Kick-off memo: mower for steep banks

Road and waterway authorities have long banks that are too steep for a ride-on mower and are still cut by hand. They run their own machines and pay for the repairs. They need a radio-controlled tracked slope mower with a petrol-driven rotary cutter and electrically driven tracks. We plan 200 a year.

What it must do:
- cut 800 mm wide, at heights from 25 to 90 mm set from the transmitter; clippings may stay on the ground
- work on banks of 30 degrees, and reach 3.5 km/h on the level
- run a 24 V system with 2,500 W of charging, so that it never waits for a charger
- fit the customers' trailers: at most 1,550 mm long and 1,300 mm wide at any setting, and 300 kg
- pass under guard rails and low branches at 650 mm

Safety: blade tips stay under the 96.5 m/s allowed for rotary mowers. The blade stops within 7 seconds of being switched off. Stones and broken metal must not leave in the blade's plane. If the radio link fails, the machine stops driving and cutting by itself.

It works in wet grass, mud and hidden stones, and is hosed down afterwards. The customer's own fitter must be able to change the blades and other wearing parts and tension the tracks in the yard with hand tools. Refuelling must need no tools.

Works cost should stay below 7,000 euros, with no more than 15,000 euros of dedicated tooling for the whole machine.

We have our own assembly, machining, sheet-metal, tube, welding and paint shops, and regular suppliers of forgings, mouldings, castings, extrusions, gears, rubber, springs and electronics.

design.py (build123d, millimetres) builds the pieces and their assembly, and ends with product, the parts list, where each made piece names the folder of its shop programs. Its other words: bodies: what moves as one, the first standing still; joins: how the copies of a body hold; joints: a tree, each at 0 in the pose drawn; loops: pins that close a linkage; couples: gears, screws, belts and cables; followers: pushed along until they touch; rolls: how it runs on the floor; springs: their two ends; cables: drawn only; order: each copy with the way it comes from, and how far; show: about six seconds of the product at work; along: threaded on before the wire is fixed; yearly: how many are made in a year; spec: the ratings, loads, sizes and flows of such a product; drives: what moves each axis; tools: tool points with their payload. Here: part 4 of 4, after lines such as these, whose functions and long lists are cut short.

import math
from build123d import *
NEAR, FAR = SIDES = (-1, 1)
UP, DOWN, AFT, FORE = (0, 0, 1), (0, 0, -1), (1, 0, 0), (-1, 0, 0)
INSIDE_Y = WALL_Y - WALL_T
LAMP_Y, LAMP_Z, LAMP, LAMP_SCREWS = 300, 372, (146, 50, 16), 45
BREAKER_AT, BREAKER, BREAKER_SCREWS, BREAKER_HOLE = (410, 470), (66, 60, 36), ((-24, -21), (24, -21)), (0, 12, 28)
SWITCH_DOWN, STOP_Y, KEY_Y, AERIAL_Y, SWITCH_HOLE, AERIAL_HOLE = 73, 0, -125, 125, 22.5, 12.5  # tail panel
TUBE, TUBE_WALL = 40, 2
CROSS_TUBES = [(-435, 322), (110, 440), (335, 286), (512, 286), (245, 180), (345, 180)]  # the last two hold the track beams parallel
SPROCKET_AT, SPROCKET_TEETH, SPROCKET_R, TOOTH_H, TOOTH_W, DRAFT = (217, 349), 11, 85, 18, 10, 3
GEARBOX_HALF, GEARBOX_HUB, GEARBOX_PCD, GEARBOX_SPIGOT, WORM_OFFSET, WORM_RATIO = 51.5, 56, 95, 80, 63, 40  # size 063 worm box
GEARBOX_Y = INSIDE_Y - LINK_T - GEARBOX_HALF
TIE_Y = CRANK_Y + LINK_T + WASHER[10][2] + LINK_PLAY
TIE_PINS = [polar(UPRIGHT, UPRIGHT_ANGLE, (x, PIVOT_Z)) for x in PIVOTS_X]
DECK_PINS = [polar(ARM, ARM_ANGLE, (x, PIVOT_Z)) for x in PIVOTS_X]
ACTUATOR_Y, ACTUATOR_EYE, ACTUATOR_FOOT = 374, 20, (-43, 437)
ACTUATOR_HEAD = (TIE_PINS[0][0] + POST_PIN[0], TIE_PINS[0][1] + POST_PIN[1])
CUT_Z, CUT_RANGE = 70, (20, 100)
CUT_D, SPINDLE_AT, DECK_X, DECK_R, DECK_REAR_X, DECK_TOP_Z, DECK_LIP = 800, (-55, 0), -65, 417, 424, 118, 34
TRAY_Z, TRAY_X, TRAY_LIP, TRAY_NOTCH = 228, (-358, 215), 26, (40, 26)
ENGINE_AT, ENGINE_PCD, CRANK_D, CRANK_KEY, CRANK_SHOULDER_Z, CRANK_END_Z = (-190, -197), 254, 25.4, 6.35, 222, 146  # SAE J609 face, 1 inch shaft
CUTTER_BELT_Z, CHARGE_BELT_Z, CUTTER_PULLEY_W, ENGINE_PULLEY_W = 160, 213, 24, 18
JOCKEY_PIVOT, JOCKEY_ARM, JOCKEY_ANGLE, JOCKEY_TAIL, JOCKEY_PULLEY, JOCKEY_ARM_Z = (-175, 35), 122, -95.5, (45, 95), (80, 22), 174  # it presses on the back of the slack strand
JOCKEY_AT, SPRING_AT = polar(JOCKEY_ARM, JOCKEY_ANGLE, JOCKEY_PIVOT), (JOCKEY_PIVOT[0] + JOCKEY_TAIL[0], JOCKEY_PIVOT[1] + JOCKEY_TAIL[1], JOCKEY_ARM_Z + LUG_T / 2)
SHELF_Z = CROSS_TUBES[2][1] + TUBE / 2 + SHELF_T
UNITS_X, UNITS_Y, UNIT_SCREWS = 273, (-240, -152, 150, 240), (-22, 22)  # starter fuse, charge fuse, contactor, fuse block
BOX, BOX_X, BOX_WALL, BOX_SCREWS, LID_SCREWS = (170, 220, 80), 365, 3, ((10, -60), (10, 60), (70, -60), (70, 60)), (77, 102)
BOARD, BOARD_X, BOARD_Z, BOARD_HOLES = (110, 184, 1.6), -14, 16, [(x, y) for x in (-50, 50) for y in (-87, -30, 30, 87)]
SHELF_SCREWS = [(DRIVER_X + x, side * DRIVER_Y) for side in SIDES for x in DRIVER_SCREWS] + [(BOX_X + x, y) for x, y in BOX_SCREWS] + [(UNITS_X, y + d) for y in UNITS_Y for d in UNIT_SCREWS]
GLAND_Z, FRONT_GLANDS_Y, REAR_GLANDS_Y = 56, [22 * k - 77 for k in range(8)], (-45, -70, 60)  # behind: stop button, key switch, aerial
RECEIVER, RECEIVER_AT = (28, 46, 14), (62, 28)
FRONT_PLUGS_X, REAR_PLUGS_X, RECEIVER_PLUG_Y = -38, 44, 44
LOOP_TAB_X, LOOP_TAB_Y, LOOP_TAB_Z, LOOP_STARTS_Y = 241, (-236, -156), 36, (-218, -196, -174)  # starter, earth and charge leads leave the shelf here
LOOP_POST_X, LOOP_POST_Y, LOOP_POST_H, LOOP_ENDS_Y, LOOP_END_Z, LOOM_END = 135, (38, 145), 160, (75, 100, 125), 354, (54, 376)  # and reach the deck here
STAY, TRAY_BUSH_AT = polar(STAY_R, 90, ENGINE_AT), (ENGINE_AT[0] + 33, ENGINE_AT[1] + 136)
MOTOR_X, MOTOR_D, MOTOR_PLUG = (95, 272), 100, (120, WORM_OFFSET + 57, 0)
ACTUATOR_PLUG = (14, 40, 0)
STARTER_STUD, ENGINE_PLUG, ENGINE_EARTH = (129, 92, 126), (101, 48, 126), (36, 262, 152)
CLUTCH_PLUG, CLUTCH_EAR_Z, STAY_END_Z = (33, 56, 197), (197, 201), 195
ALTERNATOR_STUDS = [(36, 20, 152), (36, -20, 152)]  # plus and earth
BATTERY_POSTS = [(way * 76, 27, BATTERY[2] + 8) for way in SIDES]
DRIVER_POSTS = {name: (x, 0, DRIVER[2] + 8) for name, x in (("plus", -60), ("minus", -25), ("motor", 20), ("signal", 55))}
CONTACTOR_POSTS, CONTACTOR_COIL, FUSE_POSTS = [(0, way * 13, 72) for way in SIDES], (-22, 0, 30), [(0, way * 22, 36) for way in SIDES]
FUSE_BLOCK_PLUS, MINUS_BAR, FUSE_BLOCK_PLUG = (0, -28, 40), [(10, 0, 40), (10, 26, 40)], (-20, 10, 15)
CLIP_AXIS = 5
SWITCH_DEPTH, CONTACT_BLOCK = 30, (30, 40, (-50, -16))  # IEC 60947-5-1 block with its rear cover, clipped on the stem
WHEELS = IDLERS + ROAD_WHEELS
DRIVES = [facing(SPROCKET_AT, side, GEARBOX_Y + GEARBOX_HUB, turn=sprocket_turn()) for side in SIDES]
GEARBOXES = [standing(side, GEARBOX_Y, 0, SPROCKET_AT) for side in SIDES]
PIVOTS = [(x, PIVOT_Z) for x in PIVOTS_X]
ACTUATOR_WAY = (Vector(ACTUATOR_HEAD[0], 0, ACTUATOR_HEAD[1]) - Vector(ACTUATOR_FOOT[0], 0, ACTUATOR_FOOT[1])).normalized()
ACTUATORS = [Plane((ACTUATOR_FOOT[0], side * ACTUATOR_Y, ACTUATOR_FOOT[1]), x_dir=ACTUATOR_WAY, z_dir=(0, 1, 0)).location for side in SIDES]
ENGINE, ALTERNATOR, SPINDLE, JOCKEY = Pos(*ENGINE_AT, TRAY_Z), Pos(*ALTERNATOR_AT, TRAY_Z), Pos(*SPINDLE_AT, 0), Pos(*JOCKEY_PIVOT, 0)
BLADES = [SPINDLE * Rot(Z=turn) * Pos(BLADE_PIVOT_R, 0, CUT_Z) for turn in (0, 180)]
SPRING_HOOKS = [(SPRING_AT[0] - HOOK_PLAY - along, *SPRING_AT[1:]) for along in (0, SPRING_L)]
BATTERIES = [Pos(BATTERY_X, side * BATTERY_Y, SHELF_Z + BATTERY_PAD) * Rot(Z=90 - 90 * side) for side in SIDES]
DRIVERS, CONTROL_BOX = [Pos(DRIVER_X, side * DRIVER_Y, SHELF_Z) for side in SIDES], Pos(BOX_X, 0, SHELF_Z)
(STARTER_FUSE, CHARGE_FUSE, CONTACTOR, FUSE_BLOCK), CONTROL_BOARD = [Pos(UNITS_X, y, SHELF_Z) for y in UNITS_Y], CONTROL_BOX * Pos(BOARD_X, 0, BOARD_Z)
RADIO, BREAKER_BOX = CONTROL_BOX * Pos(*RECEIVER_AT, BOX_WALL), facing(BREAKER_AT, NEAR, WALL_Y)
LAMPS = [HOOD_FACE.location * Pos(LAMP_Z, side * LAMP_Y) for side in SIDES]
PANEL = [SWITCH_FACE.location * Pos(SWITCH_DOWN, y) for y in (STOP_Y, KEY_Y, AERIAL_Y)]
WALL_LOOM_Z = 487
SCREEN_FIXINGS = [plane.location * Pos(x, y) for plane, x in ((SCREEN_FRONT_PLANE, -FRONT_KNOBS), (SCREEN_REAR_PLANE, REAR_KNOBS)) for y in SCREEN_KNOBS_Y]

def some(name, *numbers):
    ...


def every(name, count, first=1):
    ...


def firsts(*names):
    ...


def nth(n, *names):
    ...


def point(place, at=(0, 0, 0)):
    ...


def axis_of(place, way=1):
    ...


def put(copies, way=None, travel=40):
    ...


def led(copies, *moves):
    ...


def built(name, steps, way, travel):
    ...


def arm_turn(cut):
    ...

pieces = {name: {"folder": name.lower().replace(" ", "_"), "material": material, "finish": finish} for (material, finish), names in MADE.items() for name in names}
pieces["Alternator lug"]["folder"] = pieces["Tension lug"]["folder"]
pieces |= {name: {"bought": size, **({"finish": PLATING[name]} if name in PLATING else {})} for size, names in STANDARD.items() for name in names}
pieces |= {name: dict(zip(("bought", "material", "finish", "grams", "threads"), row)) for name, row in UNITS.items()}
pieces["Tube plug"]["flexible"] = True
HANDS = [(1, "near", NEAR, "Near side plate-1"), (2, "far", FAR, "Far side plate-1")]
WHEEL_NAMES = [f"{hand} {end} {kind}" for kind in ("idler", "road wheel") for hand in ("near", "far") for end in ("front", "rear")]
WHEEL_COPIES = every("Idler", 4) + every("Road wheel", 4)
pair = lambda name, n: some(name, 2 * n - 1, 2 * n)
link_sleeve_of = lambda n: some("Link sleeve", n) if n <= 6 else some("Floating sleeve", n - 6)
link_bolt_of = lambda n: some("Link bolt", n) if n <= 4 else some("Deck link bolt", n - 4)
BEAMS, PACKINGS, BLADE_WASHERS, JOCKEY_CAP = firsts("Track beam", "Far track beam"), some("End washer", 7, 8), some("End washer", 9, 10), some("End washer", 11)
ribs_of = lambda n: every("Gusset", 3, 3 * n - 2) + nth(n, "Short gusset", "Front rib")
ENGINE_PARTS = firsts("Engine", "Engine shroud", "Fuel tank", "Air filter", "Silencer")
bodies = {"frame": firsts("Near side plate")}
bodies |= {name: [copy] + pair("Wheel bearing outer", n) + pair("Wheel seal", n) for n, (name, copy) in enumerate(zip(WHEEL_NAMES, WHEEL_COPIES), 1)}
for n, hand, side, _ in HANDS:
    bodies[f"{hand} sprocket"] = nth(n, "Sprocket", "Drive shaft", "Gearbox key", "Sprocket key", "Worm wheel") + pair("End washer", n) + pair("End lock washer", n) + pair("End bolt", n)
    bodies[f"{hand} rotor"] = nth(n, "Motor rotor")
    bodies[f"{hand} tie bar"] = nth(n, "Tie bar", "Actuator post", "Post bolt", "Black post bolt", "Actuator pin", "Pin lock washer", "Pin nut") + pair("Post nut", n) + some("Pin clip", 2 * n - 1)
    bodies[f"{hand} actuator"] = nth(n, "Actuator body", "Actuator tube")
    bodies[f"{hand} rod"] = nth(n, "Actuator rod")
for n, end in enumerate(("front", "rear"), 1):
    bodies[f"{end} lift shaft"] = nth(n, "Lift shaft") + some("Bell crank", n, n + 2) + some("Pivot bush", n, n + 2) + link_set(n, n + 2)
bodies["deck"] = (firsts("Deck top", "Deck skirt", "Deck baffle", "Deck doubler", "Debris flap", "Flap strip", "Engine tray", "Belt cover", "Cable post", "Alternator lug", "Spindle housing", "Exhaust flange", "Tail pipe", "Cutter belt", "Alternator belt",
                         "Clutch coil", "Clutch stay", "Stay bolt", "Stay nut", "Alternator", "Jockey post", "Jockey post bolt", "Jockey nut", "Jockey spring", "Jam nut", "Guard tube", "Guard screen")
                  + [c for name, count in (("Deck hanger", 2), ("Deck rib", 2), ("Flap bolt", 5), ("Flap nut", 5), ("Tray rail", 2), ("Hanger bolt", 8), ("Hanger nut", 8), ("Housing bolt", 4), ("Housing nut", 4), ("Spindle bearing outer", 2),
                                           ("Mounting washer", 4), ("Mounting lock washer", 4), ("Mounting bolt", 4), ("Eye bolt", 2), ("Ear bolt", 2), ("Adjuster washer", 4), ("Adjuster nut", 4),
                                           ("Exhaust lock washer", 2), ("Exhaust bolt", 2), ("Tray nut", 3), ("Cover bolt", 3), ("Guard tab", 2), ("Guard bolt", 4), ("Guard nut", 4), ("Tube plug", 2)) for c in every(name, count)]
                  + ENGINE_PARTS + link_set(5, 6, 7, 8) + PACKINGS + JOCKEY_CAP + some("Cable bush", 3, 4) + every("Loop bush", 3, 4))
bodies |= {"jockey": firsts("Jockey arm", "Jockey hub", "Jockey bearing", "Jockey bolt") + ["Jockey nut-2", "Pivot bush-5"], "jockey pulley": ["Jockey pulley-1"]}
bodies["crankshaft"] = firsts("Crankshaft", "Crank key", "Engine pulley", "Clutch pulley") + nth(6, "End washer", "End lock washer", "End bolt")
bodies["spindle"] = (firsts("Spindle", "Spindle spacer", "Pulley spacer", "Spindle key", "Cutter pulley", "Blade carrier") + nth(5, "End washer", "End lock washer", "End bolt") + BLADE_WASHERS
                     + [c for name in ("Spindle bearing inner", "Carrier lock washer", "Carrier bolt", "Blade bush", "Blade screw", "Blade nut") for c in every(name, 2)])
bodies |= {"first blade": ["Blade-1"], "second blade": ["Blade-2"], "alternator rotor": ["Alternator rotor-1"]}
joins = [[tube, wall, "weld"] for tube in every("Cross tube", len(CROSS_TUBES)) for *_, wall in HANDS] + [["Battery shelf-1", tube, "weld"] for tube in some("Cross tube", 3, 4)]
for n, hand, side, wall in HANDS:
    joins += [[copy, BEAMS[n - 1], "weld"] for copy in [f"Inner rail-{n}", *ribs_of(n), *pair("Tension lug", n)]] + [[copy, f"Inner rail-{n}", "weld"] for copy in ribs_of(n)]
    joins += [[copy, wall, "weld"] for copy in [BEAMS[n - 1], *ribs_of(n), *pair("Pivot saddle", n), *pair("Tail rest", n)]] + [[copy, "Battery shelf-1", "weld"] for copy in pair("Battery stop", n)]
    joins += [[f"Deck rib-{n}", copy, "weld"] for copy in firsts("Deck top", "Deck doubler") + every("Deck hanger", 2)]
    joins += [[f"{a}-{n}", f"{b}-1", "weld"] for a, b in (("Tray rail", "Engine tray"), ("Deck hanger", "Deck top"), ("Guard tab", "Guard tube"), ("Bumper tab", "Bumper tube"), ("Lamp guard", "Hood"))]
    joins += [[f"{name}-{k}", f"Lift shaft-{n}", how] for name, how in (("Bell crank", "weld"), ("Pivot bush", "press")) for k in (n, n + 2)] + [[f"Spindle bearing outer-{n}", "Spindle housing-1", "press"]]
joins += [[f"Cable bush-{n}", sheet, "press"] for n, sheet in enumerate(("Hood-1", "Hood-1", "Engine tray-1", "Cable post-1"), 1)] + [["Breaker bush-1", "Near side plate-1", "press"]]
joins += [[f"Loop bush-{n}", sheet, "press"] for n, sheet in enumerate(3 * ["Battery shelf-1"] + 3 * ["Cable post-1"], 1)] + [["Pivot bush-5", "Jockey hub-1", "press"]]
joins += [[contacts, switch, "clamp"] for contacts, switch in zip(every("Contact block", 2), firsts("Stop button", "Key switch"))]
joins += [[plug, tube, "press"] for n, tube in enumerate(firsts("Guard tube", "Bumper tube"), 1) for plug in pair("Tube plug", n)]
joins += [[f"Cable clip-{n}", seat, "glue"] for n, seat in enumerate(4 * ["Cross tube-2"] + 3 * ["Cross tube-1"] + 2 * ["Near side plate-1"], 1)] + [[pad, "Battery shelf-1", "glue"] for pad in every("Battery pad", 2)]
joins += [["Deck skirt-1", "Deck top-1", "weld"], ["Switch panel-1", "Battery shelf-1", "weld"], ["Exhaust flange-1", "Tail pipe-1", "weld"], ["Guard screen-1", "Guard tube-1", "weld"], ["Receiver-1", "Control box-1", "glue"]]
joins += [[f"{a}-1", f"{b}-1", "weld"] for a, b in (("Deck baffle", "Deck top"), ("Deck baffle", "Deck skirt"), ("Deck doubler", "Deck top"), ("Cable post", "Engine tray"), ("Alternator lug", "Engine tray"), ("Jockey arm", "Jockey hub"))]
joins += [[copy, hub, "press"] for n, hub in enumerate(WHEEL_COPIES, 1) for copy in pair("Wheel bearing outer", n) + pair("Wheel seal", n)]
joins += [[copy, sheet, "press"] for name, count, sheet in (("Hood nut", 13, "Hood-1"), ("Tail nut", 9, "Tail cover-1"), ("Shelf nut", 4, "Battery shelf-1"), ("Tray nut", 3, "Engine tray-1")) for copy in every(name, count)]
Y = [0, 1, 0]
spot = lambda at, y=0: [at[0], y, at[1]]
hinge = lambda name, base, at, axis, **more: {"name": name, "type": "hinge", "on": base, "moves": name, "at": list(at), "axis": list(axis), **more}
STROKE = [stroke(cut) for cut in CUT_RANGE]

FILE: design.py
# Each actuator's limit switches are set to STROKE, which gives the cutting heights of CUT_RANGE.
joints = [hinge(name, "frame", point(place), Y) for name, place in zip(WHEEL_NAMES, WHEELS)]
joints += [hinge(f"{end} lift shaft", "frame", spot(at), Y) for end, at in zip(("front", "rear"), PIVOTS)] + [hinge("deck", "front lift shaft", spot(DECK_PINS[0]), Y)]
loops = [{"between": ["deck", "rear lift shaft"], "at": spot(DECK_PINS[1]), "axis": Y}]
couples, drives = [], []

for n, hand, side, _ in HANDS:
    joints += [hinge(f"{hand} sprocket", "frame", spot(SPROCKET_AT, side * GEARBOX_Y), Y), hinge(f"{hand} rotor", "frame", point(GEARBOXES[n - 1], (MOTOR_X[0], WORM_OFFSET, 0)), AFT),
               hinge(f"{hand} tie bar", "front lift shaft", spot(TIE_PINS[0], side * TIE_Y), Y), hinge(f"{hand} actuator", "frame", point(ACTUATORS[n - 1]), Y),
               {"name": f"{hand} lift", "type": "slide", "on": f"{hand} actuator", "moves": f"{hand} rod", "at": point(ACTUATORS[n - 1], (140, 0, 0)), "axis": list(ACTUATOR_WAY), "range": STROKE}]
    loops += [{"between": [f"{hand} tie bar", "rear lift shaft"], "at": spot(TIE_PINS[1], side * TIE_Y), "axis": Y}, {"between": [f"{hand} rod", f"{hand} tie bar"], "at": spot(ACTUATOR_HEAD, side * ACTUATOR_Y), "axis": Y}]
    couples += [{"follows": f"{hand} rotor", "drive": f"{hand} sprocket", "ratio": WORM_RATIO, "between": nth(n, "Motor rotor", "Worm wheel"), "unit": True}]
    couples += [{"follows": name, "drive": f"{hand} sprocket", "between": [copy, f"Sprocket-{n}"], "belt": f"Track-{n}"} for name, copy in zip(WHEEL_NAMES, WHEEL_COPIES) if name.startswith(hand)]
    drives += [{"joint": f"{hand} sprocket", "by": nth(n, "Track motor", "Motor rotor"), "rated": 89, "peak": 160, "speed": 600, "brake": True},
               {"joint": f"{hand} lift", "by": nth(n, "Actuator body", "Actuator rod"), "rated": 1500, "peak": 2000, "speed": 8, "brake": True}]
joints += [hinge("crankshaft", "deck", point(ENGINE), UP), hinge("spindle", "deck", (*SPINDLE_AT, DECK_TOP_Z), UP), hinge("alternator rotor", "deck", point(ALTERNATOR), UP)]
joints += [hinge(name, "spindle", point(place), UP) for name, place in zip(("first blade", "second blade"), BLADES)]
joints += [hinge("jockey", "deck", (*JOCKEY_PIVOT, JOCKEY_ARM_Z), UP, range=[-16, 7.5]), hinge("jockey pulley", "jockey", (*JOCKEY_AT, CUTTER_BELT_Z), UP)]
couples += [{"follows": "spindle", "drive": "crankshaft", "between": firsts("Cutter pulley", "Clutch pulley"), "belt": "Cutter belt-1"},
            {"follows": "jockey pulley", "drive": "crankshaft", "between": firsts("Jockey pulley", "Clutch pulley"), "belt": "Cutter belt-1", "crossed": True},
            {"follows": "alternator rotor", "drive": "crankshaft", "between": firsts("Alternator rotor", "Engine pulley"), "belt": "Alternator belt-1"}]
drives += [{"joint": "crankshaft", "by": firsts("Engine", "Crankshaft"), "rated": 23, "peak": 26, "speed": 21600, "brake": False}]
# Cutter and alternator share the engine: the spindle has its full torque when the machine creeps, and the driver slows down when the engine does.


# ---------------------------------------------------------------- order of assembly
def wheel_steps(n, side):
    out, back = (0, side, 0), (0, -side, 0)
    bearing = lambda k: nth(k, "Wheel bearing inner", "Wheel bearing outer")
    spacers = pair("Idler spacer", n) if n <= 4 else pair("Wheel spacer", n - 4)
    end, inward = (SIDES[(n - 1) % 2], 0, 0), (-SIDES[(n - 1) % 2], 0, 0)
    steps = [put([WHEEL_COPIES[n - 1]]), put(bearing(2 * n - 1), out), put(nth(n, "Wheel axle"), back, 80), put(bearing(2 * n), back), put(nth(2 * n - 1, "Wheel seal"), out), put(nth(2 * n, "Wheel seal"), back),
             put(spacers[:1], out), put(spacers[1:], back)]
    steps = built(WHEEL_NAMES[n - 1] + " set", steps + [put(nth(n, "Idler fork"), inward, 110)] * (n <= 4), DOWN, 130)
    if n <= 4:
        on_rod = [put([copy], inward, 110) for copy in nth(n, "Tension rod", "Yoke nut") + nth(2 * n - 1, "Tension nut", "Tension washer")]
        steps += built(f"tensioner {n}", [put(nth(n, "Tension yoke")), *on_rod], end, 50) + [put([copy], inward) for copy in nth(2 * n, "Tension washer", "Tension nut")]
    return steps + [put(nth(n, "Axle washer"), out), put(some("Idler bolt", n) if n <= 4 else some("Road wheel bolt", n - 4), out, 130), put(some("Axle washer", n + 8), back), put(nth(n, "Axle nut"), back)]


def link_steps(n, side):
    """A sleeve between two washers, its bolt and its locknut."""
    out = (0, side, 0)
    nut_step = put(nth(n, "Link nut"), (0, -side, 0), 22) if n <= 4 else led(nth(n, "Link nut"), (0, -20 * side, 0), (0, 0, -60), (0, 120 * side, 0))
    return [put(link_sleeve_of(n), out), put(some("Link washer", n + 8), out), put(link_bolt_of(n), out), nut_step]


def end_steps(n, way):
    return [put([copy], way) for copy in nth(n, "End washer", "End lock washer", "End bolt")]


OUTWARD = [(n, (0, side, 0), (0, -side, 0)) for n, _, side, _ in HANDS]
order = [put(["Near side plate-1"]), put(every("Cross tube", len(CROSS_TUBES)), Y), put(["Far side plate-1"], Y)]
order += built("shelf", [put(["Battery shelf-1"]), put(every("Shelf nut", 4), DOWN), put(every("Battery stop", 4) + ["Switch panel-1"], UP)], UP, 300)
for n, out, back in OUTWARD:
    order += built(f"beam {n}", [put([BEAMS[n - 1]]), put(ribs_of(n), UP, 60), put(nth(n, "Inner rail"), DOWN, 80), put(pair("Tension lug", n), out)], out, 60)
    order += [put(pair("Pivot saddle", n) + pair("Tail rest", n), back)]
order += [step for n in range(1, 9) for step in wheel_steps(n, SIDES[(n - 1) // 2 % 2])]
order += [put(firsts("Breaker box", "Breaker window", "Breaker vent") + every("Case screw", 4), (0, -1, 0)), put(every("Breaker screw", 2) + ["Breaker bush-1"], Y), put(every("Loop bush", 3), AFT, 10)]
order += [put(every("Cable clip", 4), UP), put(every("Cable clip", 3, 5), FORE), put(every("Cable clip", 2, 8), Y)]
for n, out, back in OUTWARD:
    order += [put(nth(n, "Drive plate"), back), put(every("Drive plate screw", 3, 3 * n - 2), out), put(nth(n, "Actuator stud"), back), put(nth(n, "Stud nut"), out)]
    order += [led(nth(n, "Gearbox", "Track motor", "Motor rotor", "Worm wheel"), (0, 6 * back[1], 0), (0, 0, 70), (0, 60 * back[1], 0), (0, 0, 220)), put(every("Gearbox screw", 4, 4 * n - 3), out)]
    order += built(f"drive shaft {n}", [put(nth(n, "Drive shaft")), put(nth(n, "Gearbox key", "Sprocket key"), tuple(Plane(DRIVES[n - 1]).x_dir), 20)], out, 130)
    order += [*end_steps(2 * n, back), put(nth(n, "Sprocket"), out, 60), *end_steps(2 * n - 1, out)]
order += [put(firsts("Stop button", "Key switch", "Aerial"), axis_of(PANEL[0])), put(every("Switch nut", 2) + ["Aerial nut-1"], axis_of(PANEL[0], -1)), put(every("Contact block", 2), axis_of(PANEL[0], -1), 16)]
order += [put(every("Motor driver", 2) + firsts("Contactor", "Charge fuse", "Starter fuse", "Fuse block"), UP, 260)]
order += built("controls", [put(["Control box-1"]), put(firsts("Control board", "Receiver"), UP, 90), put(every("Board screw", 8), UP, 90), put(["Box lid-1"], UP), put(every("Lid screw", 4), UP)], UP, 260)
order += [put(every("Shelf screw", len(SHELF_SCREWS)), DOWN)]

deck = [put(["Deck top-1"]), put(["Deck skirt-1"], DOWN), put(["Deck baffle-1"], DOWN, 60), put(every("Deck hanger", 2) + ["Deck doubler-1"], UP), put(every("Deck rib", 2), UP, 120)]
deck += [put(["Debris flap-1"], AFT), put(["Flap strip-1"], AFT), put(every("Flap bolt", 5), AFT), put(every("Flap nut", 5), FORE)]
deck += built("spindle set", [put(["Spindle housing-1"]), put(firsts("Spindle bearing inner", "Spindle bearing outer"), DOWN), put(["Spindle spacer-1"], UP, 70), put(nth(2, "Spindle bearing inner", "Spindle bearing outer"), UP)], UP, 50)
deck += [put(every("Housing bolt", 4), UP), put(every("Housing nut", 4), DOWN), put(["Spindle-1"], DOWN, 170), put(["Pulley spacer-1"], UP, 50), put(["Spindle key-1"], AFT, 20), put(["Cutter pulley-1"], UP, 80), *end_steps(5, UP)]
deck += [put(["Jockey post-1"], UP)]
deck += built("jockey set", [put(["Jockey hub-1"]), put(["Jockey arm-1"], UP), put(["Pivot bush-5"], DOWN), put(firsts("Jockey pulley", "Jockey bearing"), DOWN), put(["Jockey bolt-1"], DOWN, 50), put(["Jockey nut-2"], UP)], UP, 60)
deck += [put(JOCKEY_CAP, UP), put(["Jockey post bolt-1"], UP, 100), put(["Jockey nut-1"], DOWN)]
deck += built("spring anchor", [put(["Eye bolt-1"]), put(["Jam nut-1"], FORE, 90)], AFT, 105) + [put(["Jockey spring-1"], UP)]
deck += built("rotor", [put(["Blade carrier-1"]), put(every("Blade", 2), DOWN), put(every("Blade bush", 2), DOWN), put(every("Blade screw", 2), DOWN), put(BLADE_WASHERS, UP), put(every("Blade nut", 2), UP)], DOWN, 50)
deck += [put(every("Carrier lock washer", 2), DOWN), put(every("Carrier bolt", 2), DOWN)]
pack = [put(["Engine tray-1"]), put(every("Tray nut", 3), DOWN), *[put(nth(n, "Tray rail"), out) for n, out, _ in OUTWARD], put(firsts("Cable post", "Alternator lug"), UP), put(["Cable bush-3"], UP), put(["Cable bush-4", *every("Loop bush", 3, 4)], AFT)]
pack += [put(["Stay bolt-1"], UP, 60), put(ENGINE_PARTS + ["Crankshaft-1"], UP, 100), *[put(every(name, 4), DOWN) for name in ("Mounting washer", "Mounting lock washer", "Mounting bolt")]]
pack += [put(firsts("Alternator", "Alternator rotor"), UP), put(["Eye bolt-2"], (0, -1, 0), 50), put(every("Ear bolt", 2), DOWN, 50), put(every("Adjuster washer", 2, 3), UP), put(["Crank key-1"], AFT, 20), put(["Engine pulley-1"], DOWN, 90)]
pack += [{"put": ["Alternator belt-1"], "in_place": "wound"}]  # endless; laid into its grooves with the alternator swung in
pack += [put(["Adjuster washer-2"], Y), put(["Adjuster nut-2"], Y), put(every("Adjuster nut", 2, 3), UP), put(["Clutch stay-1"], DOWN, 60), put(firsts("Clutch pulley", "Clutch coil"), DOWN, 70), put(["Stay nut-1"], DOWN), *end_steps(6, DOWN)]
deck += built("power pack", pack, UP, 110) + [put(every("Hanger bolt", 8), UP), led(every("Hanger nut", 4), (0, 0, -25), (-150, 0, 0)), put(every("Hanger nut", 4, 5), DOWN)]
deck += [{"put": ["Cutter belt-1"], "in_place": "wound"}]  # endless; passed over the spindle through the tray's window and under the clutch, with the jockey's spring slack
deck += [put(["Adjuster washer-1"], FORE, 90), put(["Adjuster nut-1"], FORE, 90)]
deck += [led(copies, (0, 0, 60), (0, 160, 0), (0, 0, 300)) for copies in (["Belt cover-1"], every("Cover bolt", 3))]  # down beside the air filter, then in under it
for k, way_out in ((1, [(-200, 0, 0)]), (2, [(60, 0, 0), (0, 0, 300)])):
    shaft = [put(nth(k, "Lift shaft"))] + [put(some(name, k + 2 * n - 2), out) for name in ("Bell crank", "Pivot bush") for n, out, _ in OUTWARD]
    deck += [{"group": f"lift shaft {k}", "steps": shaft}, led([f"@lift shaft {k}"], *way_out)] + [put(some("Pivot pin", k + 2 * n - 2), out) for n, out, _ in OUTWARD]
for n, out, back in OUTWARD:
    deck += [put(PACKINGS, DOWN)] * (n == 1) + [put(pair("Link washer", n + 2), DOWN)] + [step for k in (2 * n + 3, 2 * n + 4) for step in link_steps(k, out[1])] + [put(pair("Link washer", n), out)]
    deck += [put(nth(n, "Tie bar"), out)]
    deck += [step for k in (2 * n - 1, 2 * n) for step in link_steps(k, out[1])]
    actuator = [put(nth(n, "Actuator post")), put(nth(n, "Actuator pin"), back), put(nth(n, "Pin lock washer"), out), put(nth(n, "Pin nut"), out), put(nth(n, "Actuator body", "Actuator tube", "Actuator rod"), back)]
    order += built(f"actuator {n}", actuator + [put(pair("Pin clip", n)[:1], FORE, 15)], back, 60) + [put(pair("Pin clip", n)[1:], FORE, 15)]
order += built("mowing unit", deck, DOWN, 450)
order += [{"group": "exhaust", "steps": [put(["Tail pipe-1"]), put(["Exhaust flange-1"], (0, -1, 0))]}, led(["@exhaust"], (0, 150, 0), (-60, 104, 0), (0, 200, 0))]
order += [put(every("Exhaust lock washer", 2), Y, 20), put(every("Exhaust bolt", 2), Y, 20)]
for n, out, back in OUTWARD:
    order += [put(pair("Pivot washer", n), out), put(pair("Pivot screw", n), out), put(nth(n, "Post bolt", "Black post bolt"), out), led(pair("Post nut", n), (0, 20 * back[1], 0), (0, 0, 24), (-150, 0, 0))]
order += built("guard", [put(["Guard tube-1"]), *[put(nth(n, "Guard tab"), back) for n, _, back in OUTWARD], put(["Guard screen-1"], UP), put(pair("Tube plug", 1), AFT)], FORE, 120) + [step for n, out, back in OUTWARD for step in (put(pair("Guard bolt", n), out), put(pair("Guard nut", n), back))]
order += built("bumper", [put(["Bumper tube-1"]), *[put(nth(n, "Bumper tab"), out) for n, out, _ in OUTWARD], put(pair("Tube plug", 2), FORE)], DOWN, 60) + [step for n, out, back in OUTWARD for step in (put(pair("Bumper screw", n), out), led(pair("Bumper nut", n), (0, 35 * back[1], 0), (0, 0, -80), (300, 0, 0)))]
order += [{"put": every("Track", 2), "in_place": "wound"}]  # endless; lifted on with both idlers drawn in
order += [put(every("Battery pad", 2), UP, 260), put(every("Battery", 2), UP, 260), put(every("Clamp post", 4), UP, 260), put(every("Battery clamp", 2), UP, 260), put(every("Clamp bolt", 4), UP, 260)]
hood = [put(["Hood-1"]), *[put(every("Hood nut", 5, 5 * n - 4), back) for n, _, back in OUTWARD], put(every("Hood nut", 3, 11), axis_of(SCREEN_FIXINGS[0], -1)), put(every("Lamp guard", 2), FORE)]
order += built("nose", hood + [put(nth(n, "Lamp", "Lamp lens"), UP, 70) for n in (1, 2)] + [put(every("Lamp screw", 4) + every("Cable bush", 2), AFT)], (-1, 0, 0.5), 250)
order += [put(every(name, 5, 5 * n - 4), out) for name in ("Hood washer", "Hood screw") for n, out, _ in OUTWARD]
tail = [put(["Tail cover-1"]), *[put(every("Tail nut", 3, 3 * n - 2), back) for n, _, back in OUTWARD], put(every("Tail nut", 3, 7), axis_of(SCREEN_FIXINGS[3], -1))]
order += built("tail", tail, axis_of(PANEL[0]), 250)
order += [put(every("Knob", 3, 3 * n - 2), out) for n, out, _ in OUTWARD] + [put(["Top screen-1"], UP), put(every("Knob", 3, 7), axis_of(SCREEN_FIXINGS[0])), put(every("Knob", 3, 10), axis_of(SCREEN_FIXINGS[3]))]


# ---------------------------------------------------------------- wiring
# 24 V, 28 while charging: two 12 V batteries in series > 150 A breaker > 250 A contactor, in 35 mm2 (105 C cable, 210 A); the return goes to the minus bar.
#     Each motor driver has its own feed and return in 25 mm2 (170 A), and takes 50 A at rated torque and 90 A at peak.
# Charging: alternator (90 A) > 125 A fuse > the batteries' plus, 25 mm2. It lies ahead of the breaker, so it never loses its battery and feeds nothing past an open breaker.
#     Opening the breaker takes the supply from drives, starter and board; the blade is braked and the magneto earthed.
# Starter, 24 V: contactor input > 60 A fuse > starter, 25 mm2, 50 A while cranking. One earth lead runs from the minus bar to the alternator and on to the engine.
# Fuse block, on the contactor's input, > board J1, 4 x 1.5 mm2; currents at 28 V:
#     7.5 A control: key switch (J9) > stop button (J10) > relay coils, contactor coil (K1 > J2, 0.6 A) and blade clutch-brake (K5 > J8, 2.4 A); 3.3 A in all.
#     10 A lift, self-resetting: reversing relays K2 and K3 > J5 (near) and J4 (far), 2.9 A for each actuator with its limit switches.
#     7.5 A auxiliary: starter solenoid (K4 > J8, 4 A while cranking) and lamps (K7 > J7, 0.9 A). K6 earths the magneto (J8) when it drops.
#     The stop button drops every relay: the contactor cuts both drives and lets their brakes close, the blade is braked and the engine stops.
# 5 V: converter on the board, 0.5 A > microcontroller and receiver (J11); the aerial's coax ends at the receiver.
# Track motors with Hall sensors and brakes: each by one cable (3 x 10 mm2 and 7 cores) from its driver; speed and enable come from J6 (near) and J3 (far).
def cable(d, finish, *runs):
    """Each run is a body and the corners along which the cable is tied to it; between two runs it hangs free."""
    through = []
    for body, *corners in runs:
        spots = [Vector(*corner) for corner in corners]
        ways = [(b - a).normalized() for a, b in zip(spots, spots[1:])]
        stations = [(spots[0], ways[0])]
        for corner, before, after in zip(spots[1:], ways, ways[1:]):
            reach = BEND * d * math.tan(math.radians(before.get_angle(after)) / 2)
            stations += [(corner - before * reach, before), (corner + after * reach, after)]
        through += [[body, [round(c, 2) for c in at], [round(c, 4) for c in way]] for at, way in stations + [(spots[-1], ways[-1])]]
    return {"d": d, "finish": finish, "through": through}


def from_plug(x, y, high=10):
    """Up from a plug on the board to the height of the glands."""
    x, y, z = point(CONTROL_BOARD, (x, y, BOARD[2] + high))
    return [(x, y, z), (x, y, LOOM_Z)]


def to_deck(lane, start, end, frame, deck):
    """An S that hangs across the machine between a bush on the frame and one on the deck, at (y, z). It is cut to hang slack at the lowest cut, where its ends are farthest apart."""
    return ("frame", *frame, (LOOP_TAB_X - 6 - LANE * lane, *start)), ("deck", (LOOP_POST_X + 6 + LANE * (2 - lane), *end), *deck)


BEND, LANE, LOOM_Z, LOOP_Z, RED_WIRE, WIRE = 3.2, 12, SHELF_Z + GLAND_Z, SHELF_Z + LOOP_TAB_Z, "#c0281e rubber", "black rubber"
ENGINE_Y, LAMPS_Y, NEAR_DRIVER_Y, NEAR_LIFT_Y, FAR_LIFT_Y, FAR_DRIVER_Y, COIL_Y, SUPPLY_Y = FRONT_GLANDS_Y
(near_minus, near_plus), (far_minus, far_plus) = ([point(place, at) for at in BATTERY_POSTS] for place in BATTERIES)
near_driver, far_driver = ({name: point(place, at) for name, at in DRIVER_POSTS.items()} for place in DRIVERS)
(switched, live), (charge_in, charge_out), (starter_in, starter_out) = [point(CONTACTOR, at) for at in CONTACTOR_POSTS], *([point(place, at) for at in FUSE_POSTS] for place in (CHARGE_FUSE, STARTER_FUSE))
block_plus, inner_minus, outer_minus, block_plug = (point(FUSE_BLOCK, at) for at in (FUSE_BLOCK_PLUS, *MINUS_BAR, FUSE_BLOCK_PLUG))
breaker_out, breaker_in = (point(BREAKER_BOX, (x, BREAKER_HOLE[1] + 1, 12)) for x in (-6, 6))
(low_x, low_z), (tube_x, tube_z) = (CROSS_TUBES[0][0] - TUBE / 2 - CLIP_AXIS, CROSS_TUBES[0][1]), (CROSS_TUBES[1][0], CROSS_TUBES[1][1] + TUBE / 2 + CLIP_AXIS)
alternator_plus, alternator_earth = (point(ALTERNATOR, at) for at in ALTERNATOR_STUDS)
starter_stud, engine_plug, engine_earth, clutch_plug = *(point(ENGINE, at) for at in (STARTER_STUD, ENGINE_PLUG, ENGINE_EARTH)), point(Pos(*ENGINE_AT), CLUTCH_PLUG)
starter_loop, earth_loop, charge_loop = [(2 - k, (y0, LOOP_Z), (y1, LOOP_END_Z)) for k, (y0, y1) in enumerate(zip(LOOP_STARTS_Y, LOOP_ENDS_Y))]
front, wall_y, lamp_y, rise_x = lambda y: from_plug(FRONT_PLUGS_X, y), CLIP_AXIS - INSIDE_Y, (-LAMP_Y - 2.2, 2.2 - LAMP_Y), 243
above = lambda at, z: (at[0], at[1], z)
cables = [
    cable(11, RED_WIRE, ("frame", near_minus, far_plus)),
    cable(11, RED_WIRE, ("frame", near_plus, (330, -300, 489), (breaker_in[0], -315, 489), (breaker_in[0], -400, breaker_in[2]), breaker_in)),
    cable(11, RED_WIRE, ("frame", breaker_out, (breaker_out[0], -365, 486), (UNITS_X, -365, 500), above(live, 500), live)),
    cable(11, WIRE, ("frame", far_minus, (266, *far_minus[1:]), (266, outer_minus[1], 400), outer_minus)),
    cable(10, RED_WIRE, ("frame", switched, (290, 100, 412), (290, -105, 412), near_driver["plus"])),
    cable(10, RED_WIRE, ("frame", switched, (280, 139, 418), far_driver["plus"])),
    cable(10, WIRE, ("frame", inner_minus, above(inner_minus, 415), (283, 178, 428), (330, 120, 428), (330, -90, 428), near_driver["minus"])),
    cable(10, WIRE, ("frame", inner_minus, (287, 186, 400), (335, 172, 416), far_driver["minus"])),
    cable(10, RED_WIRE, ("frame", live, (262, 195, 392), block_plus)),
    cable(10, RED_WIRE, ("frame", live, (259, 125, 428), (259, starter_in[1], 428), starter_in)),
    cable(10, RED_WIRE, ("frame", near_plus, (UNITS_X, -235, 484), above(charge_out, 484), charge_out)),
    cable(10, RED_WIRE, *to_deck(*starter_loop, [starter_out], [(-5, LOOP_ENDS_Y[0], LOOP_END_Z), (-5, *starter_stud[1:]), starter_stud])),
    cable(10, WIRE, *to_deck(*earth_loop, [outer_minus, (286, outer_minus[1], 446), (286, LOOP_STARTS_Y[1], 446), (286, LOOP_STARTS_Y[1], LOOP_Z)], [(10, LOOP_ENDS_Y[1], LOOP_END_Z), (-70, 150, 380), alternator_earth])),
    cable(10, RED_WIRE, *to_deck(*charge_loop, [charge_in], [(25, LOOP_ENDS_Y[2], LOOP_END_Z), (-70, 215, 380), alternator_plus])),
    cable(10, WIRE, ("deck", alternator_earth, (-125, 115, 380), engine_earth)),
    cable(7, WIRE, *to_deck(0, (ENGINE_Y, LOOM_Z), LOOM_END, front(ENGINE_Y), [(15, *LOOM_END), (15, -70, engine_plug[2]), (15, *engine_plug[1:]), engine_plug])),
    cable(5, WIRE, ("deck", engine_plug, (-30, -160, 320), (-30, -160, TRAY_Z + 17), (-30, TRAY_BUSH_AT[1], TRAY_Z + 17), (*TRAY_BUSH_AT, TRAY_Z + 17), (*TRAY_BUSH_AT, clutch_plug[2]), clutch_plug)),
    cable(7, WIRE, ("frame", *front(SUPPLY_Y), (238, SUPPLY_Y, LOOM_Z), (228, 190, LOOM_Z), (224, *block_plug[1:]), block_plug)),
    cable(5, WIRE, ("frame", *front(COIL_Y), (rise_x, COIL_Y, LOOM_Z), (232, 80, 342), (230, UNITS_Y[2], SHELF_Z + CONTACTOR_COIL[2]), point(CONTACTOR, CONTACTOR_COIL))),
    cable(4, WIRE, ("frame", *front(LAMPS_Y), (rise_x - 7, LAMPS_Y, LOOM_Z), (rise_x - 7, LAMPS_Y, tube_z), (tube_x + 4, LAMPS_Y, tube_z), (tube_x + 4, -340, tube_z), (tube_x - 10, wall_y, WALL_LOOM_Z), (-290, wall_y, WALL_LOOM_Z),
                    (-440, lamp_y[0], 450), (-440, lamp_y[0], LAMP_Z), point(LAMPS[0], (0, -2.2, 2)))),
    cable(4, WIRE, ("frame", point(LAMPS[0], (0, 2.2, 2)), (low_x - 2, lamp_y[1], LAMP_Z), (low_x, -240, low_z), (low_x, 240, low_z), (low_x - 2, LAMP_Y, LAMP_Z), point(LAMPS[1], (0, 0, 2)))),
    *[cable(5, WIRE, ("frame", *from_plug(REAR_PLUGS_X, y), (plug[0], y, LOOM_Z), plug)) for y, plug in zip(REAR_GLANDS_Y, [point(place, (0, side * CONTACT_BLOCK[1] / 2, -38)) for place, side in zip(PANEL, SIDES)])],
    cable(3, WIRE, ("frame", point(PANEL[2], (0, 0, -14)), (490, AERIAL_Y, LOOM_Z), (490, REAR_GLANDS_Y[2], LOOM_Z), (BOX_X + RECEIVER_AT[0], REAR_GLANDS_Y[2], LOOM_Z), point(RADIO, (0, 14, RECEIVER[2])))),
    cable(3, WIRE, ("frame", *from_plug(REAR_PLUGS_X, RECEIVER_PLUG_Y, 7), point(RADIO, (0, -10, GLAND_Z - BOX_WALL)), point(RADIO, (0, -10, RECEIVER[2])))),
]
for (n, hand, side, _), driver, signal_y, lift_y in zip(HANDS, (near_driver, far_driver), (NEAR_DRIVER_Y, FAR_DRIVER_Y), (NEAR_LIFT_Y, FAR_LIFT_Y)):
    plug = point(GEARBOXES[n - 1], MOTOR_PLUG)
    cables += [cable(12, WIRE, ("frame", plug, (250, *plug[1:]), (250, side * 180, 465), (350, side * 175, 465), driver["motor"])),
               cable(5, WIRE, ("frame", *front(signal_y), (rise_x + 3, signal_y, LOOM_Z), (rise_x + 3, signal_y, 400), (rise_x + 3, side * 182, 368), (430, side * 182, 378), (430, side * 178, 418), driver["signal"])),
               cable(6, WIRE, ("frame", *front(lift_y), (rise_x, lift_y, LOOM_Z), (rise_x, lift_y, tube_z), (tube_x - 3, lift_y, tube_z), (tube_x - 3, side * 310, tube_z), (tube_x - 15, side * 350, tube_z + 12)),
                     (f"{hand} actuator", point(ACTUATORS[n - 1], (-10, *ACTUATOR_PLUG[1:])), point(ACTUATORS[n - 1], ACTUATOR_PLUG)))]

product = {
    "name": "Radio-controlled tracked slope mower, 800 mm hybrid",
    "yearly": 200,
    "pieces": pieces,
    "bodies": bodies,
    "joins": joins,
    "joints": joints,
    "loops": loops,
    "couples": couples,
    "springs": [{"copy": "Jockey spring-1", "from": ["jockey", list(SPRING_HOOKS[0])], "to": ["deck", list(SPRING_HOOKS[1])]}],
    "followers": [{"joint": "jockey", "between": firsts("Jockey pulley", "Cutter belt"), "toward": 1}],
    "drives": drives,
    "rolls": {"along": list(FORE), "wheels": [[f"{hand} sprocket", f"Sprocket-{n}"] for n, hand, *_ in HANDS]},
    "tools": [{"on": "Blade carrier-1", "at": [*SPINDLE_AT, CUT_Z], "payload_kg": 0}],
    "cables": cables,
    "order": order,
    # Seen from above, the engine runs clockwise.
    "show": [{"move": {"near lift": STROKE[1], "crankshaft": -360}, "seconds": 1}, {"move": {"near lift": STROKE[0], "crankshaft": -1440}, "seconds": 1.5},
             {"move": {"roll": 600, "crankshaft": -4320}, "seconds": 2.5, "steady": True}, {"move": {"near lift": 0, "crankshaft": -5040}, "seconds": 1}],
    "spec": {"size": [None, 1180, 580], "grams": 245000, "volts": 24, "watts": 2500,
             "work": [{"drive": "near lift", "by": "motor", "out": "front lift shaft", "travel": round(arm_turn(CUT_RANGE[0]) - arm_turn(CUT_RANGE[1])), "rated": 1500}],
             "loads": [{"joint": f"{hand} sprocket", "newton_metres": 83} for _, hand, *_ in HANDS] + [{"joint": "spindle", "newton_metres": 38}]},  # the sprockets' load is a climb of 30 degrees
}
